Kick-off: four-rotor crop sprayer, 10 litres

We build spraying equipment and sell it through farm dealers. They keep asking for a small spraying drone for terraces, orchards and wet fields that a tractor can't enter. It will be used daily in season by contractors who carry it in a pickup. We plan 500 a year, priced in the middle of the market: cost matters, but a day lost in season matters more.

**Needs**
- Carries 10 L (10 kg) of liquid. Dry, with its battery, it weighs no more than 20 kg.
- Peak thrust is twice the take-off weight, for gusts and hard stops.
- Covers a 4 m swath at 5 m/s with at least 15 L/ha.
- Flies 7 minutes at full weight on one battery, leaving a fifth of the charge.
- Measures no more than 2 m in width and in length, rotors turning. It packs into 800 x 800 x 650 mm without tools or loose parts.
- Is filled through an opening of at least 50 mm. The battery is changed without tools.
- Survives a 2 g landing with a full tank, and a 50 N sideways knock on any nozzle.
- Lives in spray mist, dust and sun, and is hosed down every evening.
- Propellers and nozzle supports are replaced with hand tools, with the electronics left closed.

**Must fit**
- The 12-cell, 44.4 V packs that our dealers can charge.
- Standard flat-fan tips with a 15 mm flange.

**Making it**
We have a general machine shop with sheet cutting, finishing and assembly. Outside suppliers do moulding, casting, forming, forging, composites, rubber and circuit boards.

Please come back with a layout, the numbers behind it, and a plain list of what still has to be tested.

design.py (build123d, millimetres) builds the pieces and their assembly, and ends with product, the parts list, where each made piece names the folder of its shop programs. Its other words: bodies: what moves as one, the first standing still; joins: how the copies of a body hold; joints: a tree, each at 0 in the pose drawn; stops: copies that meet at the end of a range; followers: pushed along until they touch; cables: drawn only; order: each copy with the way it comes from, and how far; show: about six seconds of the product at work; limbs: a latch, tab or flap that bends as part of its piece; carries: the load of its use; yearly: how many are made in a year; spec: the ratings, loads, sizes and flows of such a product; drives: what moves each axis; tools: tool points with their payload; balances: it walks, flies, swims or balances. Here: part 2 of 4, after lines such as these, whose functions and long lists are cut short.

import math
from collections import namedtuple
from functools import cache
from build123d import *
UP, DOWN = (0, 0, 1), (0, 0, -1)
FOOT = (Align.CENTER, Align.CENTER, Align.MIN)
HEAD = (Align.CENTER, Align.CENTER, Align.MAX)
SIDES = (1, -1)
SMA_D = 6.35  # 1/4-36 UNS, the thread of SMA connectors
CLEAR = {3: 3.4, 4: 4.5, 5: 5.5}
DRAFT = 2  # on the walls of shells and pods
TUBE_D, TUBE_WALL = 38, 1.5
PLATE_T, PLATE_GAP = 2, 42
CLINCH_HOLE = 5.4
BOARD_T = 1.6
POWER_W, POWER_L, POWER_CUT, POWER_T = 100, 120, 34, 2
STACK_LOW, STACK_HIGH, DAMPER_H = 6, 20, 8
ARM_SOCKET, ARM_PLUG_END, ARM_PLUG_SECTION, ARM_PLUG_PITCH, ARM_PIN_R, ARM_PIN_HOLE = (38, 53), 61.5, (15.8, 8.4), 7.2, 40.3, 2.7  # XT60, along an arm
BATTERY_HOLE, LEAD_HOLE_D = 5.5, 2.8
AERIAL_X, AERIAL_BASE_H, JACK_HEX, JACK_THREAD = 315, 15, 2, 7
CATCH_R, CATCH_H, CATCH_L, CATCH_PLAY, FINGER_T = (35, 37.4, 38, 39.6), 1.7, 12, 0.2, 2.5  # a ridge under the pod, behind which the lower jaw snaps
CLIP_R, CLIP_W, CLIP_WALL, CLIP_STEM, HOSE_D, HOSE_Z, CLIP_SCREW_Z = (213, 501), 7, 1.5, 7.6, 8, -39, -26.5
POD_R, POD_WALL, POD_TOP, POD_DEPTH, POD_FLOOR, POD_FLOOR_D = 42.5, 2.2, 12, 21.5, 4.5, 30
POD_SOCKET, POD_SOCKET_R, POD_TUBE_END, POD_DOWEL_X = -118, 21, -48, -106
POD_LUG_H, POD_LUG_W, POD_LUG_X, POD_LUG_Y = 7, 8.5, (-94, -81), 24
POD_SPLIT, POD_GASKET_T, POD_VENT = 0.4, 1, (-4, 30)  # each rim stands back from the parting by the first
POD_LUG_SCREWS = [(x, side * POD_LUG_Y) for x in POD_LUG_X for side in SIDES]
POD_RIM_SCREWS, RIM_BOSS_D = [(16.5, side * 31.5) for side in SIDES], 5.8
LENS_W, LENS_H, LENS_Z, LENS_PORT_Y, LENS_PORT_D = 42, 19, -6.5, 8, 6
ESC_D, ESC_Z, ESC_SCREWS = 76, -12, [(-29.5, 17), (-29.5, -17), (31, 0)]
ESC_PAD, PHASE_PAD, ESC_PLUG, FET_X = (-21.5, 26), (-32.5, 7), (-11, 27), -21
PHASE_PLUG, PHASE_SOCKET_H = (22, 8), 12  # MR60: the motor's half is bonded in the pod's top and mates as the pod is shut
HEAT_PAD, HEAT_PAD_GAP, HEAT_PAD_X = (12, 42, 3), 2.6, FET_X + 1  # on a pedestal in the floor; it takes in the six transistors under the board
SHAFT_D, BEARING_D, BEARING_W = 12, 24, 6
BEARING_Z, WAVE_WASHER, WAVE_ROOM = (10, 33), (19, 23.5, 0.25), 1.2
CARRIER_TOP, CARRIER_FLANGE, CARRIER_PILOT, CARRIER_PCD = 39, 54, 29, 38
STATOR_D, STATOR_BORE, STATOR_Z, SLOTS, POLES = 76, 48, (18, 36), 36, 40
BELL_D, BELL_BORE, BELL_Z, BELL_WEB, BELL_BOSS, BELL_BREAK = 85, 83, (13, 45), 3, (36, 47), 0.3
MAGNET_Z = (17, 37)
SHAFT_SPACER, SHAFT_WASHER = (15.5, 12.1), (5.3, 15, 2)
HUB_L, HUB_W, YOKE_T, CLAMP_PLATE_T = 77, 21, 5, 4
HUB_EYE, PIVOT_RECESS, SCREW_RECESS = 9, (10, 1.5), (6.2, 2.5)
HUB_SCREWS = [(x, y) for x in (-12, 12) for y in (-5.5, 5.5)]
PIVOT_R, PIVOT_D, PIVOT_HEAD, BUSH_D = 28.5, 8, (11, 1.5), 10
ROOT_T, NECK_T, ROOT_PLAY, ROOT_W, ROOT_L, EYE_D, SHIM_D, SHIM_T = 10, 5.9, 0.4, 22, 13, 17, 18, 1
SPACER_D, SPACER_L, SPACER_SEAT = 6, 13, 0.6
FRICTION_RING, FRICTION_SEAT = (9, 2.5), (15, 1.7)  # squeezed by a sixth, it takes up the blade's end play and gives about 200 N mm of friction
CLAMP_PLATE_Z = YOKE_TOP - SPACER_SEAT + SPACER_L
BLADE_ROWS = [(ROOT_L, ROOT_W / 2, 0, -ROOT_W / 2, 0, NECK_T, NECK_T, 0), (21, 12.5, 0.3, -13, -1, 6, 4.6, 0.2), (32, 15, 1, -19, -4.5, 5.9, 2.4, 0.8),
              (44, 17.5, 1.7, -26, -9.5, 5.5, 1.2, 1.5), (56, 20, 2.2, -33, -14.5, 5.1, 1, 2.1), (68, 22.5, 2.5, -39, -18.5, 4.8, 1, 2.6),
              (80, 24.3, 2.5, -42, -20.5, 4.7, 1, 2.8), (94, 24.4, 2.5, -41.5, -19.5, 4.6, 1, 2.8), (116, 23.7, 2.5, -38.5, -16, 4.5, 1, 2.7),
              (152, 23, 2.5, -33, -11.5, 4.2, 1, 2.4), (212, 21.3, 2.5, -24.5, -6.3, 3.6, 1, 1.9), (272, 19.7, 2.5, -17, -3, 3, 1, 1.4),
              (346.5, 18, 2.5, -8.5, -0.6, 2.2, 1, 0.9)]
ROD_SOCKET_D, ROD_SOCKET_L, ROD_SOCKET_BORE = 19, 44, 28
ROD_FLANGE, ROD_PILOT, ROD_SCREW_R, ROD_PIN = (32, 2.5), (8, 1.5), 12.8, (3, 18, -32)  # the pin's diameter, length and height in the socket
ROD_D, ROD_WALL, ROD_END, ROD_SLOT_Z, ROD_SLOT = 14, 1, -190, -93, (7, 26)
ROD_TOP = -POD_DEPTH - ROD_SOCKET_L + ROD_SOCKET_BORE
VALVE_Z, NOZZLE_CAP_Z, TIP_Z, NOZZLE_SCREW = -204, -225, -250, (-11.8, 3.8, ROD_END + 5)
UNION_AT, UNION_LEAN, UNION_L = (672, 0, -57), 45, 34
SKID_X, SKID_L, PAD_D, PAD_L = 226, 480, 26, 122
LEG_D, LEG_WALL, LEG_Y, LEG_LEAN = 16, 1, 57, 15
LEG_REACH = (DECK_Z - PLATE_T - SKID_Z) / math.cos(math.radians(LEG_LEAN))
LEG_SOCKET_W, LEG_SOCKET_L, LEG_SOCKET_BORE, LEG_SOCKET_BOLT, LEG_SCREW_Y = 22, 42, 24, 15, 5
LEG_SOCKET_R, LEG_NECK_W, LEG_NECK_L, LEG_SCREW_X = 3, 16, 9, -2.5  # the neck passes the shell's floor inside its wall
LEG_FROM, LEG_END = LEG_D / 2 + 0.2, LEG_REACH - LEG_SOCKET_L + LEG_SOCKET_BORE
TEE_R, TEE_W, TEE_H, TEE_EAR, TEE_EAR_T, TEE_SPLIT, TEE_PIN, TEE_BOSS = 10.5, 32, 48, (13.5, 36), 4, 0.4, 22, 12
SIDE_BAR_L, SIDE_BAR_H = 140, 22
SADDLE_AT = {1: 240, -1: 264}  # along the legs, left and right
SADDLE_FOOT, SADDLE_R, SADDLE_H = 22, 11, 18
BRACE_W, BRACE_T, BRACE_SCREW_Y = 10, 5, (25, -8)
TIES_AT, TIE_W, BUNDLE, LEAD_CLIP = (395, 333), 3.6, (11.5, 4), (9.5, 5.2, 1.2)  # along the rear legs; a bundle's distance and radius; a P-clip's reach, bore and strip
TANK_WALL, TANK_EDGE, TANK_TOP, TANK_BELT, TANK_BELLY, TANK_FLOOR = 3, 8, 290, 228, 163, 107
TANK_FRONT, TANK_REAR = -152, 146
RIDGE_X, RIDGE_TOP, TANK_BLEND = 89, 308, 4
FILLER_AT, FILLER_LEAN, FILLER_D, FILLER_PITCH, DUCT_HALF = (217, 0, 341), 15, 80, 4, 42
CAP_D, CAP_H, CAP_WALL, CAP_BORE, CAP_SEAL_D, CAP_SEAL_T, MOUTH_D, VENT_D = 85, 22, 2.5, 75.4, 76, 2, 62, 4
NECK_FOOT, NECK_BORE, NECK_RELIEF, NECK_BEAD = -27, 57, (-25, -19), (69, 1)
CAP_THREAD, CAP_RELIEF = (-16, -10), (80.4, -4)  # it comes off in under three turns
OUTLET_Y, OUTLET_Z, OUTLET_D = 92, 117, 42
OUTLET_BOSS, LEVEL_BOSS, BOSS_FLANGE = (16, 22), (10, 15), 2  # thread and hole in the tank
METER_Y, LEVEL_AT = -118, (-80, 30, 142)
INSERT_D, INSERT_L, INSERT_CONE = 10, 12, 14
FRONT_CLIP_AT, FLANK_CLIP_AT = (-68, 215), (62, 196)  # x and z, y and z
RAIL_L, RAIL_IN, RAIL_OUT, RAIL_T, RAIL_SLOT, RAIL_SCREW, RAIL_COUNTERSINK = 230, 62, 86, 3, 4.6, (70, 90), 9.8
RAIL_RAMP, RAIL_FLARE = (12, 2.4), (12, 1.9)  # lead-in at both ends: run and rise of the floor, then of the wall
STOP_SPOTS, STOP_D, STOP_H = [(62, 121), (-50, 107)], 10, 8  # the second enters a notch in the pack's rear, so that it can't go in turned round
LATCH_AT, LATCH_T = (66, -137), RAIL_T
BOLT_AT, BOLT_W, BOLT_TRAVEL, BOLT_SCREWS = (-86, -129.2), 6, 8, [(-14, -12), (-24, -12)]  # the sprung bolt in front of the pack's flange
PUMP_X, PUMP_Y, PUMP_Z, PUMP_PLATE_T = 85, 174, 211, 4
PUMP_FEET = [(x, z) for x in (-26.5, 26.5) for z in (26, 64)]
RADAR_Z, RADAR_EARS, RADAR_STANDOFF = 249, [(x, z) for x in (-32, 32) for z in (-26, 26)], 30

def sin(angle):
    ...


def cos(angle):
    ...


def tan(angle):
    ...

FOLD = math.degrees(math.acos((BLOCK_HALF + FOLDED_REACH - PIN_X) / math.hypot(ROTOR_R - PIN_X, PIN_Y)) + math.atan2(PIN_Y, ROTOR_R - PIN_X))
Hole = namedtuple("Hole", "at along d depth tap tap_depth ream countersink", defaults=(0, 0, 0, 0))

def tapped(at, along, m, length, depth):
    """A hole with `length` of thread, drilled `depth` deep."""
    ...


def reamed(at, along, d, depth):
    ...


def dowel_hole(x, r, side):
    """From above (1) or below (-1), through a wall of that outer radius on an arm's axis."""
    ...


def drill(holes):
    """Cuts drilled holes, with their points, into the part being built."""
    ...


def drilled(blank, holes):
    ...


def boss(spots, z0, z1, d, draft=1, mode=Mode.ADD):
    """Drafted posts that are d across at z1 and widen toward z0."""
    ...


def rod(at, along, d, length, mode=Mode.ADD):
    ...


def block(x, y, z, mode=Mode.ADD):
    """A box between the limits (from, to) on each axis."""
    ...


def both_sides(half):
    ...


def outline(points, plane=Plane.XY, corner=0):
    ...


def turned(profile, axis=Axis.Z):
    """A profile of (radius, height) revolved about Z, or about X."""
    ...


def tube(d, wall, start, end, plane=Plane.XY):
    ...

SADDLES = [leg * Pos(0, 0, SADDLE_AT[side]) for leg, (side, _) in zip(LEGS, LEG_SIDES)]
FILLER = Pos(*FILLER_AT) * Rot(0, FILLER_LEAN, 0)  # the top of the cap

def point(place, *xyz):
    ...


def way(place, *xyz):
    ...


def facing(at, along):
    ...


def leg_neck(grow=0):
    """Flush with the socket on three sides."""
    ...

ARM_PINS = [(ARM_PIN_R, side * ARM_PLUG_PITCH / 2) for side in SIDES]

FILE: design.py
@cache
def clip_moulding():
    """A slit ring round the arm, with an eye for the hose under it."""
    with BuildPart() as clip:
        with BuildSketch() as shape:
            Circle(TUBE_D / 2 + CLIP_WALL)
            with Locations((0, HOSE_Z)):
                Circle(HOSE_D / 2 + 1.9)
                Rectangle(CLIP_STEM, -HOSE_Z, align=(Align.CENTER, Align.MIN))
        extrude(shape.sketch, CLIP_W / 2, both=True, taper=0.6)
        with BuildSketch(mode=Mode.PRIVATE) as opening:
            Circle(TUBE_D / 2)
            with Locations((0, HOSE_Z)):
                Circle(HOSE_D / 2 + 0.15)
                Rectangle(1.2, -HOSE_Z, align=(Align.CENTER, Align.MIN))
        extrude(opening.sketch, CLIP_W / 2, both=True, taper=-0.6, mode=Mode.SUBTRACT)
    return clip.part


CLIP_HOLES = [Hole((CLIP_STEM / 2, CLIP_SCREW_Z, 0), (-1, 0, 0), CLEAR[3], CLIP_STEM + 1)]


def make_hose_clip():
    return drilled(clip_moulding(), CLIP_HOLES)


# ---- Motor pod: both halves are drawn with their parting face down


def pod_plan(inset):
    with BuildSketch() as plan:
        Circle(POD_R - inset)
        flare = 1.1 * inset
        add(outline([(-62 + inset, 18.5 - flare / 2), (-20, 35 - flare), (-20, flare - 35), (-62 + inset, flare / 2 - 18.5)]))
    return plan.sketch


def pod_body(height, inset):
    with BuildPart() as body:
        extrude(pod_plan(inset), height - inset, dir=UP, taper=DRAFT)
        fillet(body.edges().group_by(Axis.Z)[-1], 1.5 if not inset else 1)
    return body.part


def pod_half(height, socket_end):
    """The rim stands back for the gasket, and so that the screws squeeze the tube."""
    with BuildPart() as socket:
        rod((POD_SOCKET, 0, 0), (1, 0, 0), 2 * POD_SOCKET_R, socket_end - POD_SOCKET)
        extrude(outline([(POD_SOCKET, -30), (socket_end, -30), (socket_end, 30), (POD_SOCKET, 30)]), 25, taper=DRAFT, mode=Mode.INTERSECT)
        with BuildSketch():
            with Locations(*[(x, 0) for x in POD_LUG_X]):
                SlotCenterToCenter(2 * POD_LUG_Y, POD_LUG_W, rotation=90)
        extrude(amount=POD_LUG_H, taper=DRAFT)
    with BuildPart() as half:
        add(pod_body(height, 0))
        add(socket.part)
        add(pod_body(height, POD_WALL), mode=Mode.SUBTRACT)
        add(pod_bore(), mode=Mode.SUBTRACT)
        add(rim_bosses(height))
        split(bisect_by=Plane.XY.offset(POD_SPLIT))
        boss(POD_RIM_SCREWS, POD_SPLIT, 0, RIM_BOSS_D - 0.2, 3)  # these meet, and set the gasket's squeeze
    return half.part


def pod_gasket_plan():
    with BuildSketch() as plan:
        add(pod_plan(0.2))
        with Locations((POD_SOCKET + 1, 0)):
            Rectangle(70, 2 * POD_SOCKET_R, align=(Align.MIN, Align.CENTER))
        add(pod_plan(3), mode=Mode.SUBTRACT)
        with Locations((POD_SOCKET, 0)):
            Rectangle(75, TUBE_D - 0.4, align=(Align.MIN, Align.CENTER), mode=Mode.SUBTRACT)
    return plan.sketch


def make_pod_gasket():
    """Round the rim and along both sides of the tube, squeezed by a fifth."""
    with BuildPart() as gasket:
        extrude(pod_gasket_plan(), POD_GASKET_T, dir=UP)
    return gasket.part


def pod_bore(beyond=1):
    with BuildPart() as bore:
        rod((POD_SOCKET - beyond, 0, 0), (1, 0, 0), TUBE_D, POD_TUBE_END - POD_SOCKET + beyond + 2)
        split(bisect_by=Plane((POD_TUBE_END + 0.7, 0, 0), z_dir=(cos(DRAFT), 0, sin(DRAFT))), keep=Keep.BOTTOM)
    return bore.part


CARRIER_SCREWS = [(CARRIER_PCD / 2 * cos(a), CARRIER_PCD / 2 * sin(a)) for a in range(45, 360, 90)]


def rim_bosses(height):
    """Bosses for the rim screws, joined to the wall."""
    with BuildPart() as bosses:
        with BuildSketch():
            for x, y in POD_RIM_SCREWS:
                SlotCenterPoint((1.15 * x, 1.15 * y), (x, y), RIM_BOSS_D)
        extrude(amount=height, taper=-1.5)
        add(pod_body(height, POD_WALL / 2), mode=Mode.INTERSECT)
    return bosses.part


def pod_top_ports():
    with BuildPart() as ports:
        boss([(0, 0)], POD_TOP + 1, POD_TOP - 3, CARRIER_PILOT + 0.3, 3)
        with BuildSketch(Plane.XY.offset(POD_TOP - 3)):
            with Locations((PHASE_PAD[0], 0)):
                SlotOverall(*[size + 0.2 for size in PHASE_PLUG], rotation=90)
        extrude(amount=4, taper=-3)
    return ports.part


@cache
def pod_top_casting():
    with BuildPart() as top:
        add(pod_half(POD_TOP, -44.5))
        add(pod_top_ports(), mode=Mode.SUBTRACT)
    return top.part


POD_TOP_HOLES = [*[Hole((x, y, POD_LUG_H), DOWN, CLEAR[3], POD_LUG_H + 1) for x, y in POD_LUG_SCREWS],
                 *[Hole((x, y, POD_TOP), DOWN, CLEAR[4], 3) for x, y in CARRIER_SCREWS],
                 *[tapped((x, y, 0), UP, 3, 7.5, 9) for x, y in POD_RIM_SCREWS]]


def make_pod_top():
    return drilled(pod_top_casting(), POD_TOP_HOLES)


ROD_SCREWS = [(ROD_SCREW_R * cos(a), ROD_SCREW_R * sin(a)) for a in (0, 120, 240)]
PEDESTAL_Z = HEAT_PAD_GAP - ESC_Z


def pedestal(inset):
    """The floor rises to the heat pad; inset gives the hollow under it."""
    with BuildPart() as rise:
        with BuildSketch(Plane.XY.offset(PEDESTAL_Z + inset)):
            with Locations((HEAT_PAD_X, 0)):
                RectangleRounded(HEAT_PAD[0] + 1 - 2 * inset, HEAT_PAD[1] + 1 - 2 * inset, 1.5)
        extrude(amount=POD_DEPTH - PEDESTAL_Z - inset + (1 if inset else -1), taper=-3)
    return rise.part


def pod_wells():
    with BuildPart() as wells:
        boss(POD_RIM_SCREWS, POD_DEPTH + 1, POD_DEPTH - 3, 6.2, 3)
        boss([(0, 0)], POD_DEPTH + 1, POD_DEPTH - ROD_PILOT[1] - 0.5, ROD_PILOT[0] + 0.05, 2)
        add(pedestal(3))
    return wells.part


def pod_catch():
    """It lies square to the neighbour's arm rest when the arm is folded."""
    with BuildPart() as catch:
        section = outline(list(zip(CATCH_R, (POD_DEPTH, POD_DEPTH + CATCH_H, POD_DEPTH + CATCH_H, POD_DEPTH))), Plane.XZ)
        extrude(section, CATCH_L / 2, both=True)
        for side in SIDES:
            split(bisect_by=Plane((0, side * (CATCH_L / 2 - 0.1), POD_DEPTH), z_dir=(0, side * cos(15), sin(15))), keep=Keep.BOTTOM)
    return Rot(0, 0, FOLD - 180) * catch.part


@cache
def pod_bottom_casting():
    with BuildPart() as bottom:
        add(pod_half(POD_DEPTH, -44.5))
        with BuildPart(mode=Mode.PRIVATE) as pads:
            boss(POD_RIM_SCREWS, POD_DEPTH - 1, POD_DEPTH - 5, 10, 3)
            add(pod_body(POD_DEPTH, POD_WALL / 2), mode=Mode.INTERSECT)
        add(pads.part)
        boss(ESC_SCREWS, POD_DEPTH - 1, -ESC_Z, 6, 3)
        boss([(0, 0)], POD_DEPTH - 1, POD_DEPTH - POD_FLOOR, POD_FLOOR_D, 35)  # takes a knock on the lance
        boss(ROD_SCREWS, POD_DEPTH - 1, 0.8 - ESC_Z, 6, 3)
        add(pedestal(0))
        add(pod_catch())
        add(pod_wells(), mode=Mode.SUBTRACT)
    return bottom.part


POD_BOTTOM_HOLES = [*[tapped((x, y, POD_SPLIT), UP, 3, POD_LUG_H + 1, POD_LUG_H + 2) for x, y in POD_LUG_SCREWS],
                    *[Hole((x, y, POD_DEPTH - 3), DOWN, CLEAR[3], POD_DEPTH - 2) for x, y in POD_RIM_SCREWS],
                    *[tapped((x, y, -ESC_Z), UP, 3, 5.5, 7) for x, y in ESC_SCREWS],
                    *[tapped((x, y, POD_DEPTH), DOWN, 3, 6.3, 7.1) for x, y in ROD_SCREWS],
                    *[Hole((POD_R, side * LENS_PORT_Y, -LENS_Z), (-1, 0, 0), LENS_PORT_D, 5) for side in SIDES],
                    Hole((*POD_VENT, POD_DEPTH), DOWN, 3, POD_WALL + 1), dowel_hole(POD_DOWEL_X, POD_SOCKET_R, 1)]


def make_pod_bottom():
    return drilled(pod_bottom_casting(), POD_BOTTOM_HOLES)


def make_lamp_lens():
    with BuildPart() as lens:
        with BuildSketch(Plane.YZ.offset(36)):
            SlotOverall(LENS_W + 1, LENS_H + 1)
        extrude(amount=11, taper=8)
        Cylinder(POD_R + 2.5, 40, mode=Mode.INTERSECT)
        fillet(lens.faces().sort_by(Axis.X)[-1].edges(), 1)
        Cylinder(POD_R, 40, mode=Mode.SUBTRACT)
        for side in SIDES:  # two studs locate it in the holes in front of the lamps
            with BuildSketch(Plane.YZ.offset(POD_R)):
                with Locations((side * LENS_PORT_Y, 0)):
                    Circle(LENS_PORT_D / 2 - 0.05)
            extrude(amount=-2.5, taper=1)
    return lens.part


ESC_PADS = [(ESC_PAD[0], side * ESC_PAD[1]) for side in SIDES]
PHASE_PADS = [(PHASE_PAD[0], n * PHASE_PAD[1]) for n in (1, 0, -1)]


def make_speed_board():
    with BuildPart() as board:
        with BuildSketch():
            Circle(ESC_D / 2)
            with Locations(*POD_RIM_SCREWS):
                Circle(5, mode=Mode.SUBTRACT)
            for spots, d in ((ESC_SCREWS, 3.2), (ESC_PADS + PHASE_PADS, LEAD_HOLE_D)):
                with Locations(*spots):
                    Circle(d / 2, mode=Mode.SUBTRACT)
        extrude(amount=BOARD_T)
    return board.part


# ---- Motor

CARRIER_OUTSIDE = [(CARRIER_PILOT / 2 - 0.5, BEARING_Z[0]), (CARRIER_PILOT / 2, BEARING_Z[0] + 0.5), (CARRIER_PILOT / 2, POD_TOP), (CARRIER_FLANGE / 2, POD_TOP),
                   (CARRIER_FLANGE / 2, STATOR_Z[0]), (STATOR_BORE / 2 - 0.03, STATOR_Z[0]), (STATOR_BORE / 2 - 0.03, CARRIER_TOP - 0.6), (STATOR_BORE / 2 - 0.63, CARRIER_TOP)]
SEAT_R, FLOAT_R = BEARING_D / 2 - 0.005, BEARING_D / 2 + 0.005  # 6901 bearings, 12 x 24 x 6: the lower one takes the thrust in an M7 seat, the upper one slides in H7 on a wave washer
CARRIER_BORE = [(FLOAT_R + 0.4, CARRIER_TOP), (FLOAT_R, CARRIER_TOP - 0.4), (FLOAT_R, BEARING_Z[1] - WAVE_ROOM), (10, BEARING_Z[1] - WAVE_ROOM),
                (10, BEARING_Z[0] + BEARING_W), (SEAT_R, BEARING_Z[0] + BEARING_W), (SEAT_R, BEARING_Z[0] + 0.4), (SEAT_R + 0.4, BEARING_Z[0])]
CARRIER_HOLES = [*[tapped((x, y, POD_TOP), UP, 4, 9.5, 12) for x, y in CARRIER_SCREWS],
                 *[Hole((18.3 * cos(a), 18.3 * sin(a), CARRIER_TOP), DOWN, 7, 23) for a in range(0, 360, 90)]]


def make_stator_carrier():
    return drilled(turned([*CARRIER_OUTSIDE, *CARRIER_BORE]), CARRIER_HOLES)


BELL_UNDER = BELL_Z[1] - BELL_WEB
BELL_OUTSIDE = [(BELL_D / 2 - BELL_BREAK, BELL_Z[0]), (BELL_D / 2, BELL_Z[0] + BELL_BREAK), (BELL_D / 2, BELL_Z[1] - 1), (BELL_D / 2 - 1, BELL_Z[1]), (BELL_BOSS[0] / 2, BELL_Z[1]),
                (BELL_BOSS[0] / 2, BELL_BOSS[1] - 0.4), (BELL_BOSS[0] / 2 - 0.4, BELL_BOSS[1])]
BELL_INSIDE = [(SHAFT_D / 2, BELL_BOSS[1]), (SHAFT_D / 2, BELL_UNDER), (39.5, BELL_UNDER), (39.5, MAGNET_Z[1]), (BELL_BORE / 2, MAGNET_Z[1]), (BELL_BORE / 2, BELL_Z[0] + 0.4), (BELL_BORE / 2 + 0.4, BELL_Z[0])]
BELL_HOLES = [tapped((x, y, BELL_BOSS[1]), DOWN, 3, 6, 7.5) for x, y in HUB_SCREWS]


def make_motor_bell():
    return drilled(turned([*BELL_OUTSIDE, *BELL_INSIDE]), BELL_HOLES)


SHAFT_HEAD, SHAFT_END = 16, BEARING_Z[0] + 0.5
JOURNAL_R, HUB_SEAT_R = SHAFT_D / 2 + 0.003, SHAFT_D / 2 + 0.015  # k5 in the bearings, a press in the bell
SHAFT_PROFILE = [(SHAFT_D / 2 - 0.5, SHAFT_END), (JOURNAL_R, SHAFT_END + 0.5), (JOURNAL_R, BELL_UNDER), (HUB_SEAT_R, BELL_UNDER + 0.5), (HUB_SEAT_R, BELL_BOSS[1]),
                 (SHAFT_HEAD / 2 - 0.02, BELL_BOSS[1]), (SHAFT_HEAD / 2 - 0.02, BELL_BOSS[1] + 2.5), (SHAFT_HEAD / 2 - 0.52, BELL_BOSS[1] + 3)]
SHAFT_HOLE = tapped((0, 0, SHAFT_END), UP, 5, 11, 14)


def make_motor_shaft():
    """Its head takes the bell's thrust and centres the propeller. The screw in its foot clamps inner rings, spacers and bell against it; no torque passes through it."""
    return drilled(turned([(0, SHAFT_END), *SHAFT_PROFILE, (0, BELL_BOSS[1] + 3)]), [SHAFT_HOLE])


SPACER_Z = {"shaft": (CARRIER_TOP, BELL_UNDER), "bearing": (BEARING_Z[0] + BEARING_W, BEARING_Z[1])}


def spacer(kind):
    outside, bore = SHAFT_SPACER
    return tube(outside, (outside - bore) / 2, *SPACER_Z[kind])


def make_shaft_spacer():
    return spacer("shaft")


def make_bearing_spacer():
    """Between the inner rings, so that the shaft's screw doesn't clamp through the balls."""
    return spacer("bearing")


# ---- Propeller


PIVOT_SPOTS = both_sides([(PIVOT_R, 0)])
YOKE_RECESSES = [(PIVOT_SPOTS, FRICTION_SEAT), (HUB_SCREWS, (SPACER_D + 0.1, SPACER_SEAT))]
HUB_RECESSES = [(PIVOT_SPOTS, PIVOT_RECESS), (HUB_SCREWS, SCREW_RECESS)]


def hub_plate(thick, eye, recesses):
    with BuildPart() as plate:
        with BuildSketch():
            SlotOverall(HUB_L, HUB_W)
            for spots, d in (([(0, 0)], eye), (HUB_SCREWS, CLEAR[3]), (PIVOT_SPOTS, PIVOT_D)):
                with Locations(*spots):
                    Circle(d / 2, mode=Mode.SUBTRACT)
        extrude(amount=thick)
        for spots, (d, depth) in recesses:
            with Locations(*[(x, y, thick) for x, y in spots]):
                Cylinder(d / 2, depth, align=HEAD, mode=Mode.SUBTRACT)
    return plate.part


def make_blade_yoke():
    return hub_plate(YOKE_T, SHAFT_HEAD, YOKE_RECESSES)


def make_clamp_plate():
    return hub_plate(CLAMP_PLATE_T, HUB_EYE, HUB_RECESSES)


PIN_TOP = CLAMP_PLATE_Z + CLAMP_PLATE_T - PIVOT_RECESS[1] - BELL_BOSS[1]
PIN_RUN_R, PIN_PRESS_R = PIVOT_D / 2 - 0.01, PIVOT_D / 2 + 0.015
BLADE_PIN_PROFILE = [(PIN_RUN_R - 0.5, PIN_TOP), (PIN_RUN_R, PIN_TOP - 0.5), (PIN_RUN_R, YOKE_T), (PIN_PRESS_R, YOKE_T - 0.5), (PIN_PRESS_R, 0), (PIVOT_HEAD[0] / 2, 0), (PIVOT_HEAD[0] / 2, -PIVOT_HEAD[1])]
BLADE_PIN_HOLE = tapped((0, 0, PIN_TOP), DOWN, 5, 11.5, 13)


def make_blade_pin():
    """Pressed into the yoke from below, it takes the blade's pull in double shear; the screw in its top only keeps the clamp plate down."""
    return drilled(turned([(0, PIN_TOP), *BLADE_PIN_PROFILE, (0, -PIVOT_HEAD[1])]), [BLADE_PIN_HOLE])


def aerofoil(row, side):
    """Points from the leading to the trailing edge: on the back (1), the face (-1) or the mean line (0)."""
    x, y0, z0, y1, z1, thick, edge, camber = row
    half = lambda u: edge / 2 + (thick - edge) * 1.3 * math.sqrt(u) * (1 - u)
    return [(x, y0 + (y1 - y0) * u, z0 + (z1 - z0) * u + 4 * camber * u * (1 - u) + side * half(u)) for u in (0, 0.05, 0.18, 0.38, 0.6, 0.8, 1)]


def blade_stations(count=28):
    """Rows at even steps along the span."""
    first, last = BLADE_ROWS[0][0], BLADE_ROWS[-1][0]
    for k in range(count):
        x = first + (last - first) * k / (count - 1)
        a, b = next((a, b) for a, b in zip(BLADE_ROWS, BLADE_ROWS[1:]) if x <= b[0] + 1e-6)
        yield [u + (v - u) * (x - a[0]) / (b[0] - a[0]) for u, v in zip(a, b)]


@cache
def blade_moulding(hand):
    sections = []
    for row in blade_stations():
        back, face = ([(x, hand * y, z) for x, y, z in aerofoil(row, side)] for side in SIDES)
        with BuildLine() as section:
            Spline(*back)
            Line(back[-1], face[-1])
            Spline(*reversed(face))
            Line(face[0], back[0])
        sections.append(Face(section.wire()))
    with BuildPart() as blade:
        loft(sections)
        with BuildSketch():
            Circle(ROOT_W / 2)
            Rectangle(ROOT_L, ROOT_W, align=(Align.MIN, Align.CENTER))
        extrude(amount=NECK_T / 2, both=True)
        for side in SIDES:  # the eye is thickened round its bush
            boss([(0, 0)], 0, side * ROOT_T / 2, EYE_D)
        Cylinder(BUSH_D / 2 - 0.1, ROOT_T, mode=Mode.SUBTRACT)
    return blade.part


BLADE_HOLES = [reamed((0, 0, ROOT_T / 2), DOWN, BUSH_D, ROOT_T + 2)]


def make_blade_ccw():
    return drilled(blade_moulding(1), BLADE_HOLES)


def make_blade_cw():
    return drilled(blade_moulding(-1), BLADE_HOLES)


# ---- Spray lance

ROD_SOCKET_PROFILE = [(ROD_SOCKET_D / 2 - 0.8, -ROD_SOCKET_L), (ROD_SOCKET_D / 2, 0.8 - ROD_SOCKET_L), (ROD_SOCKET_D / 2, -ROD_FLANGE[1]), (ROD_FLANGE[0] / 2 - 0.4, -ROD_FLANGE[1]),
                      (ROD_FLANGE[0] / 2, 0.4 - ROD_FLANGE[1]), (ROD_FLANGE[0] / 2, 0), (ROD_PILOT[0] / 2, 0), (ROD_PILOT[0] / 2, ROD_PILOT[1] - 0.4), (ROD_PILOT[0] / 2 - 0.4, ROD_PILOT[1])]
ROD_SOCKET_HOLES = [*[Hole((x, y, 0), DOWN, CLEAR[3], ROD_FLANGE[1] + 1) for x, y in ROD_SCREWS], reamed((0, ROD_SOCKET_D / 2, ROD_PIN[2]), (0, -1, 0), ROD_PIN[0], ROD_SOCKET_D + 2)]
ROD_HOLES = [reamed((0, ROD_D / 2, ROD_PIN[2] - POD_DEPTH), (0, -1, 0), ROD_PIN[0], ROD_D + 2)]


def make_rod_socket():
    """Three screws from below hold the lance, so that it is changed with the pod shut."""
    bore, floor = ROD_D / 2 + 0.05, ROD_SOCKET_BORE - ROD_SOCKET_L
    return drilled(turned([*ROD_SOCKET_PROFILE, (0, ROD_PILOT[1]), (0, floor), (bore, floor), (bore, -ROD_SOCKET_L)]), ROD_SOCKET_HOLES)


def make_drop_rod():
    with BuildPart() as drop:
        add(tube(ROD_D, ROD_WALL, ROD_END, ROD_TOP))
        with BuildSketch(Plane.YZ):  # the hose goes in here
            with Locations((0, ROD_SLOT_Z)):
                SlotOverall(ROD_SLOT[1], ROD_SLOT[0], rotation=90)
        extrude(amount=-ROD_D, mode=Mode.SUBTRACT)
        drill(ROD_HOLES)
    return drop.part


# ---- Landing gear


def cross_hole(z, r, m):
    return Hole((r, 0, z), (-1, 0, 0), CLEAR[m], 2 * r + 1)


LEG_BOLT_AT = LEG_REACH - LEG_SOCKET_L + LEG_SOCKET_BOLT
LEG_HOLES = {side: [cross_hole(z, LEG_D / 2, m) for z, m in ((TEE_PIN, 3), (SADDLE_AT[side], 4), (LEG_BOLT_AT, 4))] for side in SIDES}
SKID_END = SKID_L / 2 - 4
SKID_HOLES = [cross_hole(z, LEG_D / 2, 3) for z in (-LEG_Y, LEG_Y)]


def make_left_leg():
    return drilled(tube(LEG_D, LEG_WALL, LEG_FROM, LEG_END), LEG_HOLES[1])


def make_right_leg():
    return drilled(tube(LEG_D, LEG_WALL, LEG_FROM, LEG_END), LEG_HOLES[-1])


def make_skid():
    return drilled(tube(LEG_D, LEG_WALL, -SKID_END, SKID_END), SKID_HOLES)


LEG_SOCKET_HOLES = [Hole((0, 0, -LEG_SOCKET_L), UP, LEG_D + 0.1, LEG_SOCKET_BORE), cross_hole(LEG_SOCKET_BOLT - LEG_SOCKET_L, LEG_SOCKET_W / 2, 4),
                    *[tapped((LEG_SCREW_X * cos(LEG_LEAN), side * LEG_SCREW_Y, -LEG_SCREW_X * sin(LEG_LEAN)), (-sin(LEG_LEAN), 0, -cos(LEG_LEAN)), 4, 10.5, 12) for side in SIDES]]


def make_leg_socket():
    with BuildPart() as socket:
        with BuildSketch(Plane.XY.offset(-LEG_SOCKET_L)):
            RectangleRounded(LEG_SOCKET_W, LEG_SOCKET_W, LEG_SOCKET_R)
        extrude(amount=LEG_SOCKET_L - LEG_NECK_L)
        extrude(Plane.XY.offset(-LEG_NECK_L) * leg_neck(), 2 * LEG_NECK_L)
        split(bisect_by=Plane((0, 0, 0), z_dir=(sin(LEG_LEAN), 0, cos(LEG_LEAN))), keep=Keep.BOTTOM)
        drill(LEG_SOCKET_HOLES)
    return socket.part


def make_side_bar():
    with BuildPart() as bar:
        with BuildSketch():
            RectangleRounded(SIDE_BAR_L, SIDE_BAR_H, 5)
            with GridLocations(2 * LEG_Y, 0, 2, 1):
                Circle(CLEAR[4] / 2, mode=Mode.SUBTRACT)
            with GridLocations(30, 0, 3, 1):
                Circle(4, mode=Mode.SUBTRACT)
        extrude(amount=PLATE_T)
    return bar.part


TEE_BOLTS = [(-TEE_EAR[0], TEE_EAR[1], TEE_EAR_T), (*TEE_EAR, TEE_EAR_T), (0, 0, TEE_BOSS), (0, TEE_PIN, TEE_BOSS)]


def tee_bores():
    with BuildPart() as bores:
        rod((-TEE_W, 0, 0), (1, 0, 0), LEG_D, 2 * TEE_W)
        rod((0, 0, 0), (0, 1, 0), LEG_D, TEE_H + 5)
    return bores.part


def tee_bolt_holes():
    with BuildPart() as holes:
        boss([bolt[:2] for bolt in TEE_BOLTS], TEE_BOSS + 1, TEE_SPLIT, CLEAR[3], 0.5)
    return holes.part


def make_tee_half():
    """x runs along the skid, y up the leg; two halves are drawn together by four screws, two of which pin the tubes."""
    with BuildPart() as tee:
        rod((-TEE_W / 2, 0, 0), (1, 0, 0), 2 * TEE_R, TEE_W)
        rod((0, 0, 0), (0, 1, 0), 2 * TEE_R - 0.4, TEE_H)
        with BuildSketch():
            with Locations((0, TEE_EAR[1])):
                SlotCenterToCenter(2 * TEE_EAR[0], 9)
        extrude(amount=TEE_EAR_T, taper=DRAFT)
        boss([(0, 0), (0, TEE_PIN)], 6, TEE_BOSS, 8, 5)
        limits = both_sides([(TEE_W / 2, -15), (TEE_W / 2, 20), (25, 20), (25, TEE_H)])
        extrude(outline(limits, Plane.XY.offset(TEE_SPLIT)), TEE_BOSS, taper=DRAFT, mode=Mode.INTERSECT)
        add(tee_bores(), mode=Mode.SUBTRACT)
        add(tee_bolt_holes(), mode=Mode.SUBTRACT)
    return tee.part


def make_skid_pad():
    with BuildPart() as pad:
        Cylinder(PAD_D / 2, PAD_L, align=HEAD)
        fillet(pad.edges().group_by(Axis.Z)[-1], 4)
        rod((0, 0, SKID_END - SKID_L / 2), DOWN, LEG_D - 0.4, PAD_L, Mode.SUBTRACT)
        rod((0, 0, 0), DOWN, 4, 6, Mode.SUBTRACT)
    return pad.part

def saddle_section():
    with BuildSketch() as section:
        add(outline([(SADDLE_R, -5), (SADDLE_R, 5), (5, SADDLE_R), (-5, SADDLE_R), (-SADDLE_R - 2, 5), (-SADDLE_FOOT + 3, 5), (-SADDLE_FOOT + 3, 9), (-SADDLE_FOOT, 9),
                     (-SADDLE_FOOT, -9), (-SADDLE_FOOT + 3, -9), (-SADDLE_FOOT + 3, -5), (-SADDLE_R - 2, -5), (-5, -SADDLE_R), (5, -SADDLE_R)], corner=1))
        Circle(LEG_D / 2 + 0.15, mode=Mode.SUBTRACT)
    return section.sketch


SADDLE_HOLES = [Hole((SADDLE_R, 0, 0), (-1, 0, 0), CLEAR[4], SADDLE_R + SADDLE_FOOT + 1)]


def make_tank_saddle():
    with BuildPart() as saddle:
        extrude(saddle_section(), SADDLE_H / 2, both=True)
        drill(SADDLE_HOLES)
    return saddle.part


BRACE_L = 2 * LEG_Y + 14
BRACE_HOLES = [*[Hole((BRACE_T / 2, y, 0), (-1, 0, 0), CLEAR[4], BRACE_T + 1) for y in (-LEG_Y, LEG_Y)],
               *[tapped((BRACE_T / 2, y, 0), (-1, 0, 0), 4, BRACE_T + 1.5, BRACE_T + 3) for y in BRACE_SCREW_Y]]


def make_cross_brace():
    with BuildPart() as brace:
        Box(BRACE_T, BRACE_L, BRACE_W)
        drill(BRACE_HOLES)
    return brace.part


# ---- Tank, drawn at its place. Each part of it is a faceted block with rounded edges.

FLANK = point(SADDLES[0], -SADDLE_FOOT, 0, 0)  # the tank's sides lie parallel to the legs


def facets(planes, inset, edge=TANK_EDGE):
    """What lies behind all the planes (point, outward direction), with rounded edges; inset gives the room inside."""
    with BuildPart() as core:
        block((-400, 400), (-400, 400), (0, 500))
        for at, out in planes:
            split(bisect_by=Plane(at, z_dir=out).offset(-edge), keep=Keep.BOTTOM)
        offset(amount=edge - inset, kind=Kind.ARC)
    return core.part


def mirrored(planes):
    return [((s * x, y, z), (s * a, b, c)) for (x, y, z), (a, b, c) in planes for s in SIDES]


BELT_X = FLANK[0] + (FLANK[2] - TANK_BELT) * tan(LEG_LEAN)
TANK_BODY = [((0, 0, TANK_TOP), UP), ((0, 0, TANK_BELLY), DOWN), ((0, TANK_FRONT, 0), (0, -1, 0)), ((0, TANK_REAR, 0), (0, 1, 0)),
             ((0, TANK_FRONT, 192), (0, -cos(32), -sin(32))), ((0, TANK_REAR, 196), (0, cos(35), -sin(35))),
             *mirrored([(FLANK, (cos(LEG_LEAN), 0, sin(LEG_LEAN))), ((BELT_X, 0, TANK_BELT), (cos(32), 0, -sin(32))),
                        ((134, 0, 273), (cos(33), 0, sin(33))),
                        ((106, TANK_FRONT, 240), (cos(32), -sin(32), 0.25)), ((100, TANK_FRONT, 240), (cos(38), -sin(38), -0.42)),
                        ((116, TANK_REAR, 240), (cos(28), sin(28), 0.2)), ((116, TANK_REAR, 240), (cos(28), sin(28), -0.3))])]
TANK_SUMP = [((0, 0, TANK_BELLY + 20), UP), ((0, 0, TANK_FLOOR), DOWN), ((0, 18, TANK_FLOOR), (0, -sin(25), -cos(25))), ((0, 70, TANK_FLOOR), (0, sin(47), -cos(47))),
             ((0, -112, 0), (0, -1, 0)), ((0, 122, 0), (0, 1, 0)), *mirrored([((65, 0, TANK_FLOOR), (cos(28), 0, -sin(28))), ((96, 0, 0), (1, 0, 0))])]
TANK_RIDGE = [((0, 0, RIDGE_TOP), UP), ((0, 0, 262), DOWN), ((RIDGE_X, 0, TANK_TOP), (-cos(25), 0, sin(25))), ((112, 0, RIDGE_TOP), (cos(24), 0, sin(24))), ((122, 0, 0), (1, 0, 0)),
              ((0, -100, RIDGE_TOP), (0, -sin(35), cos(35))), ((0, 105, RIDGE_TOP), (0, sin(45), cos(45))), ((0, -122, 0), (0, -1, 0)), ((0, 122, 0), (0, 1, 0))]
TANK_DUCT = [((0, 0, 302), UP), ((194, 0, 221), (sin(13), 0, -cos(13))), ((98, 0, 0), (-1, 0, 0)),
             *[(point(FILLER, DUCT_HALF * cos(a), DUCT_HALF * sin(a), 0), way(FILLER, cos(a), sin(a), 0)) for a in (-90, -45, 0, 45, 90)]]
MOUTH_Z = -CAP_WALL - CAP_SEAL_T + 0.3


@cache
def tank_body(inset):
    ridge = facets(TANK_RIDGE, inset, 6)
    with BuildPart() as outlet:
        rod((0, OUTLET_Y - inset, OUTLET_Z), (0, -1, 0), OUTLET_D - 2 * inset, 45 - 2 * inset)
        fillet(outlet.edges().filter_by(GeomType.CIRCLE), 6 - inset)
    with BuildPart() as body:
        add(facets(TANK_BODY, inset))
        for lobe in (facets(TANK_SUMP, inset), outlet.part, ridge, mirror(ridge, Plane.YZ, mode=Mode.PRIVATE), facets(TANK_DUCT, inset, 10)):
            add(lobe)
            fillet(body.edges(Select.NEW), TANK_BLEND + inset)
        rod(point(FILLER, 0, 0, NECK_FOOT - inset), way(FILLER, 0, 0, -1), FILLER_D - 2 * inset, 40 - inset)
    return body.part


TANK_CLIPS = [Location(Plane((FRONT_CLIP_AT[0], TANK_FRONT, FRONT_CLIP_AT[1]), DOWN, (0, -1, 0))),
              Location(Plane((-BELT_X + (TANK_BELT - FLANK_CLIP_AT[1]) * tan(32), *FLANK_CLIP_AT), (0, 1, 0), (-cos(32), 0, -sin(32))))]
TANK_INSERTS = [*[(point(saddle, -SADDLE_FOOT, 0, 0), way(saddle, -1, 0, 0)) for saddle in SADDLES],
                *[((x, y, RADAR_Z + z), (0, out, 0)) for y, out in ((TANK_FRONT, 1), (TANK_REAR, -1)) for x, z in RADAR_EARS],
                *[((x, y, TANK_TOP), DOWN) for x, y in (*both_sides([RAIL_SCREW, (RAIL_SCREW[0], -RAIL_SCREW[1]), LATCH_AT]), *STOP_SPOTS)],
                ((0, METER_Y, TANK_BELLY), UP), *[(point(clip, 0, 0, 0), way(clip, 0, 0, -1)) for clip in TANK_CLIPS]]
LEVEL_FACE = facing((-65 - (LEVEL_AT[2] - TANK_FLOOR) * tan(28), *LEVEL_AT[1:]), (-cos(28), 0, -sin(28)))
TANK_HOLES = [*[Hole(at, along, INSERT_D, TANK_WALL + 1, countersink=INSERT_CONE) for at, along in TANK_INSERTS], Hole((0, OUTLET_Y, OUTLET_Z), (0, -1, 0), OUTLET_BOSS[1], TANK_WALL + 1),
              Hole(point(LEVEL_FACE, 0, 0, 0), way(LEVEL_FACE, 0, 0, -1), LEVEL_BOSS[1], TANK_WALL + 1), Hole(point(FILLER, 0, 0, NECK_FOOT), way(FILLER, 0, 0, -1), MOUTH_D, TANK_WALL + 1)]


def make_tank():
    with BuildPart() as tank:
        add(tank_body(0))
        add(tank_body(TANK_WALL), mode=Mode.SUBTRACT)
        drill(TANK_HOLES)
    return tank.part


NECK_TOP, NECK_ROOT_R = MOUTH_Z - NECK_BEAD[1], FILLER_D / 2 - 2.6
NECK_INSIDE = [(NECK_BEAD[0] / 2 - 0.5, MOUTH_Z), (NECK_BEAD[0] / 2 - 1.5, NECK_TOP), (NECK_BORE / 2, NECK_TOP), (NECK_BORE / 2, NECK_FOOT - 3)]
NECK_PROFILE = [(NECK_BEAD[0] / 2 + 0.5, MOUTH_Z), (NECK_BEAD[0] / 2 + 1.5, NECK_TOP), (NECK_ROOT_R + 1, NECK_TOP), (FILLER_D / 2, NECK_TOP - 1.6), (FILLER_D / 2, NECK_RELIEF[1]),
                (NECK_ROOT_R, NECK_RELIEF[1]), (NECK_ROOT_R, NECK_RELIEF[0]), (FILLER_D / 2, NECK_RELIEF[0]), (FILLER_D / 2, NECK_FOOT), (MOUTH_D / 2 - 0.1, NECK_FOOT), (MOUTH_D / 2 - 0.1, NECK_FOOT - 3)]


def make_filler_neck():
    """Spin-welded into the tank's mouth; the narrow bead on its top sinks into the cap's seal."""
    return turned([*NECK_PROFILE, *reversed(NECK_INSIDE)])


@cache
def cap_moulding():
    with BuildPart() as cap:
        boss([(0, 0)], -CAP_H, 0, CAP_D, 1)
        fillet(cap.edges().group_by(Axis.Z)[-1], 2)
        boss([(42.2 * cos(a), 42.2 * sin(a)) for a in range(0, 360, 30)], -CAP_H, -2, 2.6, 1)
        boss([(0, 0)], -CAP_H, -CAP_WALL, CAP_BORE, 0.55, Mode.SUBTRACT)
        with BuildSketch() as dimples:  # three grip hollows round the vent
            Circle(35)
            Circle(15, mode=Mode.SUBTRACT)
            with PolarLocations(25, 3):
                Rectangle(30, 12, mode=Mode.SUBTRACT)
            fillet(dimples.vertices(), 3)
        extrude(amount=-0.8, mode=Mode.SUBTRACT)
        rod((0, 0, 0), DOWN, VENT_D, CAP_WALL, Mode.SUBTRACT)
    return cap.part


def make_filler_cap():
    with BuildPart() as cap:
        add(cap_moulding())
        (d, top), (low, high) = CAP_RELIEF, CAP_THREAD
        rod((0, 0, low), DOWN, d, CAP_H, Mode.SUBTRACT)
        rod((0, 0, low), UP, FILLER_D, high - low, Mode.SUBTRACT)
        rod((0, 0, high), UP, d, top - high, Mode.SUBTRACT)
    return cap.part


def make_cap_seal():
    return tube(CAP_SEAL_D, (CAP_SEAL_D - MOUTH_D) / 2, 0, CAP_SEAL_T)


RAIL_SECTION = [(RAIL_IN, 0), (RAIL_OUT, 0), (RAIL_OUT, RAIL_T + RAIL_SLOT + 2), (RAIL_OUT - 6.5, RAIL_T + RAIL_SLOT + 2), (RAIL_OUT - 6.5, RAIL_T + RAIL_SLOT),
                (RAIL_OUT - 2.5, RAIL_T + RAIL_SLOT), (RAIL_OUT - 2.5, RAIL_T), (RAIL_IN, RAIL_T)]
RAIL_HOLES = [Hole((RAIL_SCREW[0], side * RAIL_SCREW[1], RAIL_T), DOWN, CLEAR[4], RAIL_T + 1, countersink=RAIL_COUNTERSINK) for side in SIDES]
RAIL_WALL_X, RAIL_WALL_END = RAIL_OUT - 2.5, RAIL_L / 2 - RAIL_RAMP[0]
RAIL_LIP_END, RAIL_LIP_Z = RAIL_WALL_END - RAIL_FLARE[0] - 4, RAIL_T + RAIL_SLOT - 0.5


def make_battery_rail():
    """Floor, wall and lip begin one after another, and lead the pack's flange in."""
    with BuildPart() as rail:
        extrude(outline(RAIL_SECTION, Plane.XZ, 0.4), RAIL_L / 2, both=True)
        for side in SIDES:
            end, wall, flare, lip = (side * y for y in (RAIL_L / 2, RAIL_WALL_END, RAIL_WALL_END - RAIL_FLARE[0], RAIL_LIP_END))
            extrude(outline([(wall, RAIL_T), (end, RAIL_T - RAIL_RAMP[1]), (end, 12), (lip, 12), (lip, RAIL_LIP_Z), (wall, RAIL_LIP_Z)], Plane.YZ), RAIL_OUT + 1, both=True, mode=Mode.SUBTRACT)
            extrude(outline([(RAIL_IN, flare), (RAIL_WALL_X, flare), (RAIL_WALL_X + RAIL_FLARE[1], wall), (RAIL_IN, wall)], Plane.XY.offset(RAIL_T)), 10, dir=UP, mode=Mode.SUBTRACT)
        drill(RAIL_HOLES)
    return rail.part


LATCH_BAR_HOLES = [*[Hole((side * LATCH_AT[0], 0, LATCH_T), DOWN, CLEAR[4], LATCH_T + 1, countersink=RAIL_COUNTERSINK) for side in SIDES],
                   *[tapped((BOLT_AT[0] + x, BOLT_AT[1] - LATCH_AT[1] + y, LATCH_T), DOWN, 3, LATCH_T + 1, LATCH_T + 2) for x, y in BOLT_SCREWS]]


def latch_bar_plan():
    with BuildSketch() as plan:
        add(outline([(78, 10.8), (-124, 10.8), (-124, -2), (-110, -16), (70, -16), (78, -9)], corner=4))
        with Locations(*[(x, -4) for x in (-38, -2, 34)]):
            SlotOverall(26, 9, mode=Mode.SUBTRACT)
        with Locations((-80, -8)):
            SlotOverall(14, 7, mode=Mode.SUBTRACT)
    return plan.sketch


def make_latch_bar():
    """A sill level with the rails, over which the pack slides; its long end carries the sprung bolt."""
    with BuildPart() as bar:
        extrude(latch_bar_plan(), LATCH_T, dir=UP)
        drill(LATCH_BAR_HOLES)
    return bar.part


PUMP_PLATE_HOLES = [tapped((side * PUMP_X + x, PUMP_Z + z - RADAR_Z, PUMP_PLATE_T), DOWN, 3, PUMP_PLATE_T + 1, PUMP_PLATE_T + 2) for side in SIDES for x, z in PUMP_FEET]


def pump_plate_plan():
    with BuildSketch() as plan:
        add(outline(both_sides([(54, -33), (59, -20), (117, -20), (117, 33)]), corner=3))
        with Locations((-49, 2), (49, 2)):
            RectangleRounded(11, 36, 3, mode=Mode.SUBTRACT)
        RectangleRounded(56, 36, 6, mode=Mode.SUBTRACT)
        with Locations(*RADAR_EARS):
            Circle(CLEAR[4] / 2, mode=Mode.SUBTRACT)
    return plan.sketch


def make_pump_plate():
    with BuildPart() as plate:
        extrude(pump_plate_plan(), PUMP_PLATE_T)
        drill(PUMP_PLATE_HOLES)
    return plate.part


# ---- Standard parts

SCREW_HEADS = {"ISO4762": {3: (5.5, 3, 2.5), 4: (7, 4, 3)}, "ISO7380": {3: (5.7, 1.65, 2), 4: (7.6, 2.2, 2.5), 5: (9.5, 2.75, 3)},
               "ISO10642": {4: (8.96, 2.48, 2.5)}, "TAPPING": {2.9: (5.5, 2.4, 1.5)}}


@cache
def make_screw(kind, d, length):
    across, high, key = SCREW_HEADS[kind][d]
    r, top = across / 2, 0 if kind == "ISO10642" else high
    head = {"ISO4762": [(r, 0), (r, 0.9 * high), (0.9 * r, high)], "ISO7380": [(r, 0), (r, 0.15 * high), (0.8 * r, 0.62 * high), (0.42 * r, high)],
            "TAPPING": [(r, 0), (r, 0.58 * high), (0.66 * r, high)], "ISO10642": [(r, 0)]}[kind]
    tip = [(0.1 * d, -length), (d / 2, 0.8 * d - length)] if kind == "TAPPING" else [(0.38 * d, -length), (d / 2, 0.12 * d - length)]
    with BuildPart() as screw:
        add(turned([(0, -length), *tip, (d / 2, top - high), *head, (0, top)]))
        with BuildSketch(Plane.XY.offset(top)):
            RegularPolygon(key / 2, 6, major_radius=False)
        extrude(amount=-0.55 * high, mode=Mode.SUBTRACT)
    return screw.part


@cache
def make_lock_nut(m):
    flats, hexagon, high = {3: (5.5, 2.4, 4), 4: (7, 3.2, 5), 5: (8, 4.7, 6.2)}[m]
    with BuildPart() as nut:
        with BuildSketch():
            RegularPolygon(flats / 2, 6, major_radius=False)
        extrude(amount=hexagon)
        Cylinder(0.47 * flats, high, align=FOOT)
        Cylinder(m / 2, high, align=FOOT, mode=Mode.SUBTRACT)
    return nut.part


def make_ring(bore, d, high):
    return tube(d, (d - bore) / 2, 0, high)


def make_standoff(m, length, stud=0):
    with BuildPart() as standoff:
        with BuildSketch():
            RegularPolygon({3: 5.5, 4: 7}[m] / 2, 6, major_radius=False)
        extrude(amount=length)
        rod((0, 0, length), DOWN, m, min(length - 1, 3 * m), Mode.SUBTRACT)
        if stud:
            rod((0, 0, 0), DOWN, m, stud)
        else:
            rod((0, 0, 0), UP, m, 3 * m, Mode.SUBTRACT)
    return standoff.part


def make_damper():
    return turned([(0, -6), (1.5, -6), (1.5, 0), (4, 0), (4, 1), (3.2, 4), (4, DAMPER_H - 1), (4, DAMPER_H), (1.5, DAMPER_H), (1.5, 2), (0, 2)])


def make_shoulder_screw(d, length, m, thread, head, high):
    with BuildPart() as screw:
        neck, top = m / 2 - 0.5, length + high
        add(turned([(0, -thread), (m / 2, -thread), (m / 2, -2), (neck, -2), (neck, 0), (d / 2 - 0.015, 0), (d / 2 - 0.015, length), (head / 2, length), (head / 2, top - 0.4), (head / 2 - 0.4, top), (0, top)]))
        with BuildSketch(Plane.XY.offset(top)):
            RegularPolygon(d / 4, 6, major_radius=False)
        extrude(amount=-high / 2, mode=Mode.SUBTRACT)
    return screw.part


def make_dowel(d, length):
    return turned([(0, 0), (0.4 * d, 0), (d / 2, d / 10), (d / 2, length - d / 10), (0.4 * d, length), (0, length)])


def make_clinch_nut():
    return turned([(2, 2), (3.95, 2), (3.95, 0), (CLINCH_HOLE / 2, 0), (CLINCH_HOLE / 2, -0.9), (2, -0.9)])


def make_wave_washer():
    """Three waves, 2 high when free; it is drawn 0.2 into the ring that it presses."""
    bore, d, thick = WAVE_WASHER
    height = WAVE_ROOM + 0.2 - thick
    rims = [Edge.make_spline([(r * cos(a), r * sin(a), height * (1 + cos(3 * a)) / 2) for a in range(0, 360, 15)], periodic=True) for r in (bore / 2, d / 2)]
    with BuildPart() as washer:
        add(Solid.extrude(Face.make_surface_from_curves(*rims), (0, 0, thick)))
    return washer.part


def make_hinge_bush():
    return turned([(3.02, 1), (6, 1), (6, 0), (4.02, 0), (4.02, -6.4), (3.8, -7), (3.02, -7)])


def make_o_ring(bore, cord):
    with BuildPart() as ring:
        Torus((bore + cord) / 2, cord / 2)
    return ring.part


def make_disc(d, thick):
    with BuildPart() as disc:
        Cylinder(d / 2, thick, align=FOOT)
    return disc.part


def make_hole_plug():
    with BuildPart() as plug:
        add(turned([(0, 1.2), (4, 1.2), (4.5, 0), (SMA_D / 2, 0), (SMA_D / 2, -5), (2.5, -6), (0, -6)]))
        block((-3, 3), (-0.5, 0.5), (0.2, 1.2), Mode.SUBTRACT)
    return plug.part


def make_cable_tie():
    """Round a leg and the leads beside it, which lie toward +y."""
    reach, r = BUNDLE
    with BuildSketch() as inside:
        Circle(LEG_D / 2)
        with Locations((0, reach)):
            Circle(r)
        lean = math.degrees(math.asin((LEG_D / 2 - r) / reach))
        add(outline(both_sides([(LEG_D / 2 * cos(lean), LEG_D / 2 * sin(lean)), (r * cos(lean), reach + r * sin(lean))])))
    with BuildPart() as tie:
        with BuildSketch():
            add(inside.sketch)
            offset(amount=1)
            with Locations((-LEG_D / 2 - 2, 0)):
                Rectangle(3.5, 4.5)
            add(inside.sketch, mode=Mode.SUBTRACT)
        extrude(amount=TIE_W / 2, both=True)
    return tie.part


def make_lead_clip():
    """Its eye lies at +x of the screw, along y."""
    reach, bore, strip = LEAD_CLIP
    with BuildPart() as clip:
        block((-4.5, reach), (-4.5, 4.5), (0, 2 * strip))
        rod((reach, -4.5, bore / 2 + strip), (0, 1, 0), bore + 2 * strip, 9)
        rod((reach, -4.5, bore / 2 + strip), (0, 1, 0), bore, 9, Mode.SUBTRACT)
        Cylinder(CLEAR[4] / 2, 2 * strip, align=FOOT, mode=Mode.SUBTRACT)
    return clip.part


def make_tank_insert():
    """It is spun by its two drive holes and pressed until its cone has melted flush into the wall's countersink."""
    with BuildPart() as insert:
        add(turned([(2, 0), (INSERT_CONE / 2, 0), (INSERT_D / 2, (INSERT_CONE - INSERT_D) / 2), (INSERT_D / 2, INSERT_L), (0, INSERT_L), (0, INSERT_L - 1.5), (2, INSERT_L - 1.5)]))
        for side in SIDES:
            rod((side * 4, 0, 0), UP, 1.5, 1.5, Mode.SUBTRACT)
    return insert.part


def make_tank_boss(m, hole):
    return turned([(m / 2, BOSS_FLANGE), (hole / 2 + 2, BOSS_FLANGE), (hole / 2 + 2, 0), (hole / 2, 0), (hole / 2, -8), (m / 2, -8)])


def make_vent_valve():
    r = VENT_D / 2
    return turned([(0, 0.8), (3.2, 0.8), (4, 0), (r, 0), (r, -CAP_WALL), (r + 0.6, -CAP_WALL), (r - 0.2, -CAP_WALL - 2), (0.4, -CAP_WALL - 5), (0, -CAP_WALL - 5)])


def make_grommet(hole, bore, flange, lip, panel):
    """The panel lies between z = 0 and z = -panel."""
    with BuildPart() as grommet:
        with Locations((0, 0, lip / 2), (0, 0, -panel - lip / 2)):
            Cylinder(flange / 2, lip)
        fillet(grommet.edges().filter_by(GeomType.CIRCLE), 0.4 * lip)
        Cylinder(hole / 2, panel, align=HEAD)
        rod((0, 0, lip), DOWN, bore, panel + 2 * lip, Mode.SUBTRACT)
    return grommet.part


def make_heat_pad():
    with BuildPart() as pad:
        Box(*HEAT_PAD, align=FOOT)
    return pad.part


def make_arm_socket():
    """At its place along an arm, on z = 0."""
    (rear, mouth), (w, h) = ARM_SOCKET, ARM_PLUG_SECTION
    with BuildPart() as socket:
        block((rear, mouth), (-w / 2, w / 2), (0, h))
        extrude(arm_plug_key(), -7, mode=Mode.SUBTRACT)
        with Locations(*ARM_PINS):
            Cylinder(ARM_PIN_HOLE / 2 - 0.1, POWER_T + 1, align=HEAD)
    return socket.part


def arm_plug_key(tight=0):
    """Two cut corners let the plug in one way only."""
    w, h = ARM_PLUG_SECTION[0] / 2 - 1 + tight, ARM_PLUG_SECTION[1] - 1
    return outline([(-w, 1), (w - 2, 1), (w, 3), (w, h - 2), (w - 2, h), (-w, h)], Plane.YZ.offset(ARM_SOCKET[1]))


def make_arm_plug():
    w, h = ARM_PLUG_SECTION
    with BuildPart() as plug:
        block((ARM_SOCKET[1], ARM_PLUG_END), (-w / 2, w / 2), (0.1, h))
        extrude(arm_plug_key(0.02), -7)
    return plug.part


def phase_section(z, inset=0):
    with BuildSketch(Plane.XY.offset(z)) as section:
        SlotOverall(*[size - 2 * inset for size in PHASE_PLUG], rotation=90)
    return section.sketch


def make_phase_socket():
    with BuildPart() as socket:
        extrude(phase_section(0), PHASE_SOCKET_H)
        extrude(phase_section(PHASE_SOCKET_H, 0.9), -7.5, mode=Mode.SUBTRACT)
        with Locations(*[(0, y, 0) for _, y in PHASE_PADS]):
            Cylinder(LEAD_HOLE_D / 2 - 0.1, BOARD_T + 1, align=HEAD)
    return socket.part


def make_phase_plug():
    """z = 0 is the top of the pod, on which its collar is bonded."""
    mouth = ESC_Z + BOARD_T + PHASE_SOCKET_H - POD_TOP
    with BuildPart() as plug:
        extrude(phase_section(0, -1), 0.8)
        extrude(phase_section(0), mouth + 0.3)
        extrude(phase_section(0, 1), mouth - 7)
    return plug.part


def make_aerial_jack():
    with BuildPart() as jack:
        with BuildSketch():
            RegularPolygon(4, 6, major_radius=False)
        extrude(amount=JACK_HEX)
        rod((0, 0, -JACK_THREAD), UP, SMA_D, 2 * JACK_THREAD + JACK_HEX)
    return jack.part


# ---- Bought units


def make_stator():
    low, high = STATOR_Z
    with BuildPart() as stator:
        with BuildSketch(Plane.XY.offset(low)):
            Circle(STATOR_D / 2)
            Circle(STATOR_BORE / 2, mode=Mode.SUBTRACT)
            with PolarLocations(STATOR_D / 2, SLOTS):
                Rectangle(3, 1.4, mode=Mode.SUBTRACT)
        extrude(amount=high - low)
    return stator.part


def make_winding():
    """The coils' ends on one face of the stack, joined by the ring of links."""
    with BuildPart() as winding:
        with BuildSketch():
            with PolarLocations(32, SLOTS, 5):
                Rectangle(8, 4.4)
            Circle(29)
            Circle(27.6, mode=Mode.SUBTRACT)
        extrude(amount=3)
    return winding.part


def make_magnet_ring():
    low, high = MAGNET_Z
    with BuildPart() as ring:
        with BuildSketch(Plane.XY.offset(low)):
            Circle(BELL_BORE / 2 - 0.03)
            Circle(STATOR_D / 2 + 0.4, mode=Mode.SUBTRACT)
            with PolarLocations(STATOR_D / 2 + 0.4, POLES):
                Rectangle(3, 1, mode=Mode.SUBTRACT)
        extrude(amount=high - low)
    return ring.part


def make_nozzle_body():
    """A slit collar clamps it on the rod, and the hose is pushed in under that. Its diaphragm valve points to the body and shuts under 0.7 bar."""
    x, half, z = NOZZLE_SCREW
    with BuildPart() as body:
        add(turned([(0, ROD_END + 10), (8.6, ROD_END + 10), (8.6, ROD_END - 2), (7.5, ROD_END - 3), (7.5, VALVE_Z - 11), (9, VALVE_Z - 12), (9, NOZZLE_CAP_Z), (8, NOZZLE_CAP_Z),
                    (8, NOZZLE_CAP_Z - 10), (0, NOZZLE_CAP_Z - 10)]))
        rod((0, 0, VALVE_Z), (-1, 0, 0), 14, 18)
        rod((-17, 0, VALVE_Z), (-1, 0, 0), 26, 12)
        with BuildSketch(Plane.YZ.offset(-28)):
            with Locations((0, VALVE_Z)):
                with PolarLocations(13, 6):
                    Circle(2.2)
        extrude(amount=10)
        rod((-29, 0, VALVE_Z), (-1, 0, 0), 14, 12)
        block((x - 3.7, -6), (-half, half), (z - 4, z + 4))
        block((x - 4, 0), (-0.6, 0.6), (ROD_END, ROD_END + 10), Mode.SUBTRACT)
        rod((x, -half, z), (0, 1, 0), CLEAR[3], 2 * half, Mode.SUBTRACT)
        rod((0, 0, ROD_END), UP, ROD_D, 10, Mode.SUBTRACT)
        rod((0, 0, ROD_END), DOWN, 6, 60, Mode.SUBTRACT)
    return body.part


def make_nozzle_cap():
    z = NOZZLE_CAP_Z
    with BuildPart() as cap:
        add(turned([(8, z), (12.5, z), (12.5, z - 11), (9.5, z - 14), (9.5, z - 18), (6.1, z - 18), (6.1, z - 12), (8, z - 12)]))
        for side in SIDES:
            wing = [(side * y, z + h) for y, h in ((9, -1), (16, -2), (19, -7), (18.5, -17), (14, -17), (9, -14))]
            extrude(outline(wing, Plane.YZ, 1), 1.8, both=True)
    return cap.part


def make_nozzle_tip():
    z = NOZZLE_CAP_Z - 10
    with BuildPart() as tip:  # flat-fan tip, flange of 15 mm to ISO 8169
        add(turned([(2, z), (7.5, z), (7.5, z - 2), (6, z - 2), (6, TIP_Z + 3), (3.5, TIP_Z), (0.5, TIP_Z), (0.5, TIP_Z + 3), (2, TIP_Z + 5)]))
        block((-0.5, 0.5), (-7, 7), (TIP_Z, TIP_Z + 1.5), Mode.SUBTRACT)
    return tip.part


def make_hose_union():
    h = UNION_L / 2
    return turned([(4.1, h), (6.5, h), (6.5, 6), (5, 4), (5, -4), (5.8, -6), (5.8, -h), (3.1, -h), (3.1, -2), (4.1, 2)])


def make_hose_tee():
    with BuildPart() as tee:
        rod((-19, 0, 0), (1, 0, 0), 12, 38)
        rod((0, 0, 0), DOWN, 11.6, 21)
        rod((-19, 0, 0), (1, 0, 0), HOSE_D + 0.02, 38, Mode.SUBTRACT)
        rod((0, 0, 0), DOWN, HOSE_D - 0.02, 21, Mode.SUBTRACT)
    return tee.part
